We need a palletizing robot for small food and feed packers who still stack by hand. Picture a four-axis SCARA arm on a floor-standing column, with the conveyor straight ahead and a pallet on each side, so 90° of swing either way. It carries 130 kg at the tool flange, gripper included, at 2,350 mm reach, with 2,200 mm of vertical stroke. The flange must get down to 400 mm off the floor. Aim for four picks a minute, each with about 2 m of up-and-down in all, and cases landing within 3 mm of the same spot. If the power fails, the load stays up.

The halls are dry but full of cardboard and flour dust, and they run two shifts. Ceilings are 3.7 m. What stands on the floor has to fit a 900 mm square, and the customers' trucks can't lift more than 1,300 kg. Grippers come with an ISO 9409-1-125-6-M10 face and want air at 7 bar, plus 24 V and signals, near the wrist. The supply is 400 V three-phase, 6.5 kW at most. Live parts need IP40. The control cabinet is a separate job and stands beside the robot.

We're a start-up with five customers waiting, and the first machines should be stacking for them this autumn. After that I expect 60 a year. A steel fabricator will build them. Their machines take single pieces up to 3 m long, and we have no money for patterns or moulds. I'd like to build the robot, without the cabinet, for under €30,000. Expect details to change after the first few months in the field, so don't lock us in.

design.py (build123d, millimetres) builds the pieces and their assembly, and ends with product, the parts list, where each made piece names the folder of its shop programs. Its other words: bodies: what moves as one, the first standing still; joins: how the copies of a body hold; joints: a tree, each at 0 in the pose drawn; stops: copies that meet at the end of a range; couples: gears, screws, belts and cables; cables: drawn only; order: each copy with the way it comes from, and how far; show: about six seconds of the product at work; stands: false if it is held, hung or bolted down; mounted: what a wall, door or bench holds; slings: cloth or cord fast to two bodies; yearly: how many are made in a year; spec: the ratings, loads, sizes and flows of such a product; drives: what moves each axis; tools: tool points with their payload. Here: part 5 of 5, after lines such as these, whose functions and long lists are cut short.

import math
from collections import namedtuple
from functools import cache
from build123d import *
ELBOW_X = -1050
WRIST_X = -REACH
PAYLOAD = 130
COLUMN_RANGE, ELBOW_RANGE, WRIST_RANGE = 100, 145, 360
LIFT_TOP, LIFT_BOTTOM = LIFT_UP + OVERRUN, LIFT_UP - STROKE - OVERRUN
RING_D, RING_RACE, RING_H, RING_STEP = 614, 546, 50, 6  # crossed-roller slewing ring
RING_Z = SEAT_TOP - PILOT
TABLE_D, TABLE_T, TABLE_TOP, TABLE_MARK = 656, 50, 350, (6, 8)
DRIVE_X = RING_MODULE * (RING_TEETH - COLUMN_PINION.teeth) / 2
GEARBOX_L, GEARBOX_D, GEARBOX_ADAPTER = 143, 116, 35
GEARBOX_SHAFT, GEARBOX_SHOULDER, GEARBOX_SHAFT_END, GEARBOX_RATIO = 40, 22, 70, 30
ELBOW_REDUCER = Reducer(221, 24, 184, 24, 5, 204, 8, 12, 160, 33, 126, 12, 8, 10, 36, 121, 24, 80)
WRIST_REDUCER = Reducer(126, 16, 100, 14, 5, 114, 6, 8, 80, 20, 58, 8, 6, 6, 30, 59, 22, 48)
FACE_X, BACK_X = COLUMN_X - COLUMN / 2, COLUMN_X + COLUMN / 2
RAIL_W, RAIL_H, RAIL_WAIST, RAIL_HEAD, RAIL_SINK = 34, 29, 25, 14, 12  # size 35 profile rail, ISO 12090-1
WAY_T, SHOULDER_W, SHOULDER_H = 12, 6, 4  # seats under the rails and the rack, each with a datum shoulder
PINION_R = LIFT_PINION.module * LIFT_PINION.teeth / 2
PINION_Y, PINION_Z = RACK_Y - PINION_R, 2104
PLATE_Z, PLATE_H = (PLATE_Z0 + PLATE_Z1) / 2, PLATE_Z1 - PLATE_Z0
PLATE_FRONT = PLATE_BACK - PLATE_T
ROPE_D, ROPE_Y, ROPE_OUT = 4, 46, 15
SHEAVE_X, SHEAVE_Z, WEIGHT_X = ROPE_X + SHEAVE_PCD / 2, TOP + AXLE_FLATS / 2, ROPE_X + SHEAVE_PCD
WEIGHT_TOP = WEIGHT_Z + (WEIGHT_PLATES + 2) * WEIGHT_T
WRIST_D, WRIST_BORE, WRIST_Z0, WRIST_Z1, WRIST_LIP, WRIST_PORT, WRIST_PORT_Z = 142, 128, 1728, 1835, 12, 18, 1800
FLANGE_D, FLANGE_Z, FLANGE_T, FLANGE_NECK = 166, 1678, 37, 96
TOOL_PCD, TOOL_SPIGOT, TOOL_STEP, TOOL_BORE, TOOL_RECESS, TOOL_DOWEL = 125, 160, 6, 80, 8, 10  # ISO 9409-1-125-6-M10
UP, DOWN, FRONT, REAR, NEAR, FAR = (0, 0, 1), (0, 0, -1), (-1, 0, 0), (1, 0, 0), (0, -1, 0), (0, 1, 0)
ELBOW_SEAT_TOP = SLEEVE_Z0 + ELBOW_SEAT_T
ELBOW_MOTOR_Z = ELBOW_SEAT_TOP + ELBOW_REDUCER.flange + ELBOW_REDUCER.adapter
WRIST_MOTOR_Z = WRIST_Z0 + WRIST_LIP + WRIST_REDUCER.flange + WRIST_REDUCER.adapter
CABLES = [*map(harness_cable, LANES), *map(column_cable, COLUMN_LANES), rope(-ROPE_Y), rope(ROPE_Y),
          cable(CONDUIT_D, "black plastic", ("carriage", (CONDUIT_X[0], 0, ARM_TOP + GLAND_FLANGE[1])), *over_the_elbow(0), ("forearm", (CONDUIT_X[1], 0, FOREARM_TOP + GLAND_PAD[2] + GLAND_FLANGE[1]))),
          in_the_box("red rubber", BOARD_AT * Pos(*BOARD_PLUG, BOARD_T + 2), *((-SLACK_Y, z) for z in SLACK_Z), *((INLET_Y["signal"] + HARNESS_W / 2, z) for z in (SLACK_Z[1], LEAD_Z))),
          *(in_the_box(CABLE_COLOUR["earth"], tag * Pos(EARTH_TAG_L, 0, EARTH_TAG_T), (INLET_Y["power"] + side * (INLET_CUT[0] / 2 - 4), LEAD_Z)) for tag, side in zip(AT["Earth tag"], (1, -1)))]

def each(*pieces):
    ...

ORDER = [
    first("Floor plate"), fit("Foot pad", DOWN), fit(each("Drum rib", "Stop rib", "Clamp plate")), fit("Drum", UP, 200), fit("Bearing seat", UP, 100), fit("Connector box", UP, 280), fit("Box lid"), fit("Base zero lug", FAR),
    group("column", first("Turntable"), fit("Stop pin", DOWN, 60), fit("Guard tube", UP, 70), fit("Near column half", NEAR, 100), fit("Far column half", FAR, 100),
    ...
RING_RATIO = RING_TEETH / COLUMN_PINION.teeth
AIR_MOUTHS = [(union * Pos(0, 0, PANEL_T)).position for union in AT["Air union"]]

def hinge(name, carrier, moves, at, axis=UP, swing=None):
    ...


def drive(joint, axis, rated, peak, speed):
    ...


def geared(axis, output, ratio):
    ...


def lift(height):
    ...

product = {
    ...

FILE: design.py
    "joints": [
        hinge("J1", "base", "column", (0, 0, RING_Z + RING_H / 2), swing=COLUMN_RANGE),
        {"name": "J2", "type": "slide", "on": "column", "moves": "carriage", "at": [FACE_X - WAY_T - RAIL_H, 0, PLATE_Z], "axis": list(UP), "range": [LIFT_BOTTOM, LIFT_TOP]},  # buffer to buffer
        hinge("J3", "carriage", "forearm", (ELBOW_X, 0, ELBOW_SEAT_TOP), swing=ELBOW_RANGE),
        hinge("J4", "forearm", "flange", (WRIST_X, 0, WRIST_Z0 + WRIST_LIP), swing=WRIST_RANGE),
        hinge("column pinion", "column", "column pinion", (DRIVE_X, 0, TABLE_TOP)),
        hinge("column rotor", "column", "column rotor", (DRIVE_X, 0, TABLE_TOP + GEARBOX_L)),
        hinge("lift pinion", "carriage", "lift pinion", (PLATE_FRONT, PINION_Y, PINION_Z), REAR),
        hinge("lift rotor", "carriage", "lift rotor", (PLATE_FRONT - GEARBOX_L, PINION_Y, PINION_Z), REAR),
        hinge("elbow rotor", "carriage", "elbow rotor", (ELBOW_X, 0, ELBOW_MOTOR_Z)),
        hinge("wrist rotor", "forearm", "wrist rotor", (WRIST_X, 0, WRIST_MOTOR_Z)),
        {"name": "counterweight", "type": "slide", "on": "column", "moves": "counterweight", "at": [WEIGHT_X, 0, WEIGHT_TOP], "axis": list(UP), "range": [-LIFT_TOP, -LIFT_BOTTOM]},
        hinge("near sheave", "column", "near sheave", (SHEAVE_X, -ROPE_Y, SHEAVE_Z), FAR),
        hinge("far sheave", "column", "far sheave", (SHEAVE_X, ROPE_Y, SHEAVE_Z), FAR),
    ],
    "stops": [{"joint": "J2", "at": at, "between": list(pair)} for at, pair in zip((LIFT_BOTTOM, LIFT_TOP), zip(each("Carriage lug"), each("Buffer")))],
    "couples": [
        {"follows": "column pinion", "drive": "J1", "ratio": -RING_RATIO, "between": ["Column pinion-1", "Slewing inner ring-1"]},
        {"follows": "lift pinion", "drive": "J2", "ratio": -math.degrees(1 / PINION_R), "between": ["Lift pinion-1", "Rack-1"]},
        geared("column", "column pinion", GEARBOX_RATIO), geared("lift", "lift pinion", GEARBOX_RATIO), geared("elbow", "J3", ELBOW_REDUCER.ratio), geared("wrist", "J4", WRIST_REDUCER.ratio),
        {"follows": "counterweight", "drive": "J2", "ratio": -1, "cable": True},
    ],
    # Rated: motor torque x ratio x efficiency (0.9 at J1, 0.94 at J2, 0.8 in the cycloidal reducers). Peak: the drive's torque limit, which gears, keys and stops bear.
    # Each top speed is that of one axis moving alone. With the full load the controller shares the torque between J1 and J3, and stops a wide case short of the carrier's brackets.
    "drives": [drive("J1", "column", 1240, 2300, 130), drive("J2", "lift", 7400, 8000, 222), drive("J3", "elbow", 920, 2250, 160), drive("J4", "wrist", 112, 240, 296)],
    "tools": [{"on": "Tool flange-1", "at": [WRIST_X, 0, FLANGE_Z], "payload_kg": PAYLOAD}],
    # The bellows fold and the carrier, a chain of plastic links, rolls between column and carriage; none of them ends the stroke
    "slings": [[copy, "column", "carriage"] for copy in each("Lower bellows", "Upper bellows", "Cable carrier")],
    # Its stop button, gate switch and enabling switch open the safety relay, which takes the torque off all four drives and drops the brakes.
    # Rails: 400 V from the drives, through the power inlet; 24 V, 4 A for the brakes (power inlet) and switches (signal inlet); 5 V, 1 A for the encoders; 3.6 V backup from the battery board.
    # J1, J2 and J3 motors: drives 1 to 3, 6.5 A rated, limited to 12 A, 7 A and 16 A, 4 x 2.5 mm2 and a brake pair, 12 mm cables.  J4: drive 4, 1.8 A and 4 A, 4 x 0.75 mm2 and a brake pair, 8 mm.
    # Each brake has its drive's brake output; each encoder a 7 mm cable of three pairs (data and temperature, 5 V, backup) to its drive. The travel switches go to drive 2's limit inputs by 5 mm cables.
    # The gripper's socket has a 6 mm cable of 12 cores from the signal inlet: 24 V, 1.5 A, four valve outputs and six sensor inputs of the controller.
    # Connector plate, drum, column, fixed arm and forearm each have a 4 mm2 earth wire of their own from the power inlet, to a toothed tag on bare steel.
    # The 10 mm hose that takes air at 0.7 MPa to the forearm, the two ropes and the conduit stand among the cables
    "cables": CABLES,
    "order": ORDER,
    "show": [
        {"move": {"J1": -45, **lift(-450), "J3": 70, "J4": -25}, "seconds": 1.5}, {"move": lift(-700), "seconds": 0.8}, {"move": lift(-250), "seconds": 1.3},
        {"move": {"J1": 60, **lift(420), "J3": -80, "J4": 110}, "seconds": 2}, {"move": lift(200), "seconds": 0.7}, {"move": {"J1": 0, **lift(0), "J3": 0, "J4": 0}, "seconds": 1.2}],
    "stands": False,
    "mounted": each("Foot pad"),
    # IP40 holds for what is live: motors, plugs and inlets. Between bellows and column a gap of 6 stays open
    "spec": {"grams": 970000, "mates": [["Tool flange-1", f"PCD {TOOL_PCD}"]], "volts": 400, "watts": 6500, "ip": 40, "loads": [{"on": "Tool flange-1", "newtons": round(9.81 * PAYLOAD), "way": list(DOWN)}],
             "flows": [{"of": "air", "bar": 7, "in": list(AIR_MOUTHS[0]), "out": list(AIR_MOUTHS[1]), "bore": 6.5}]},
}
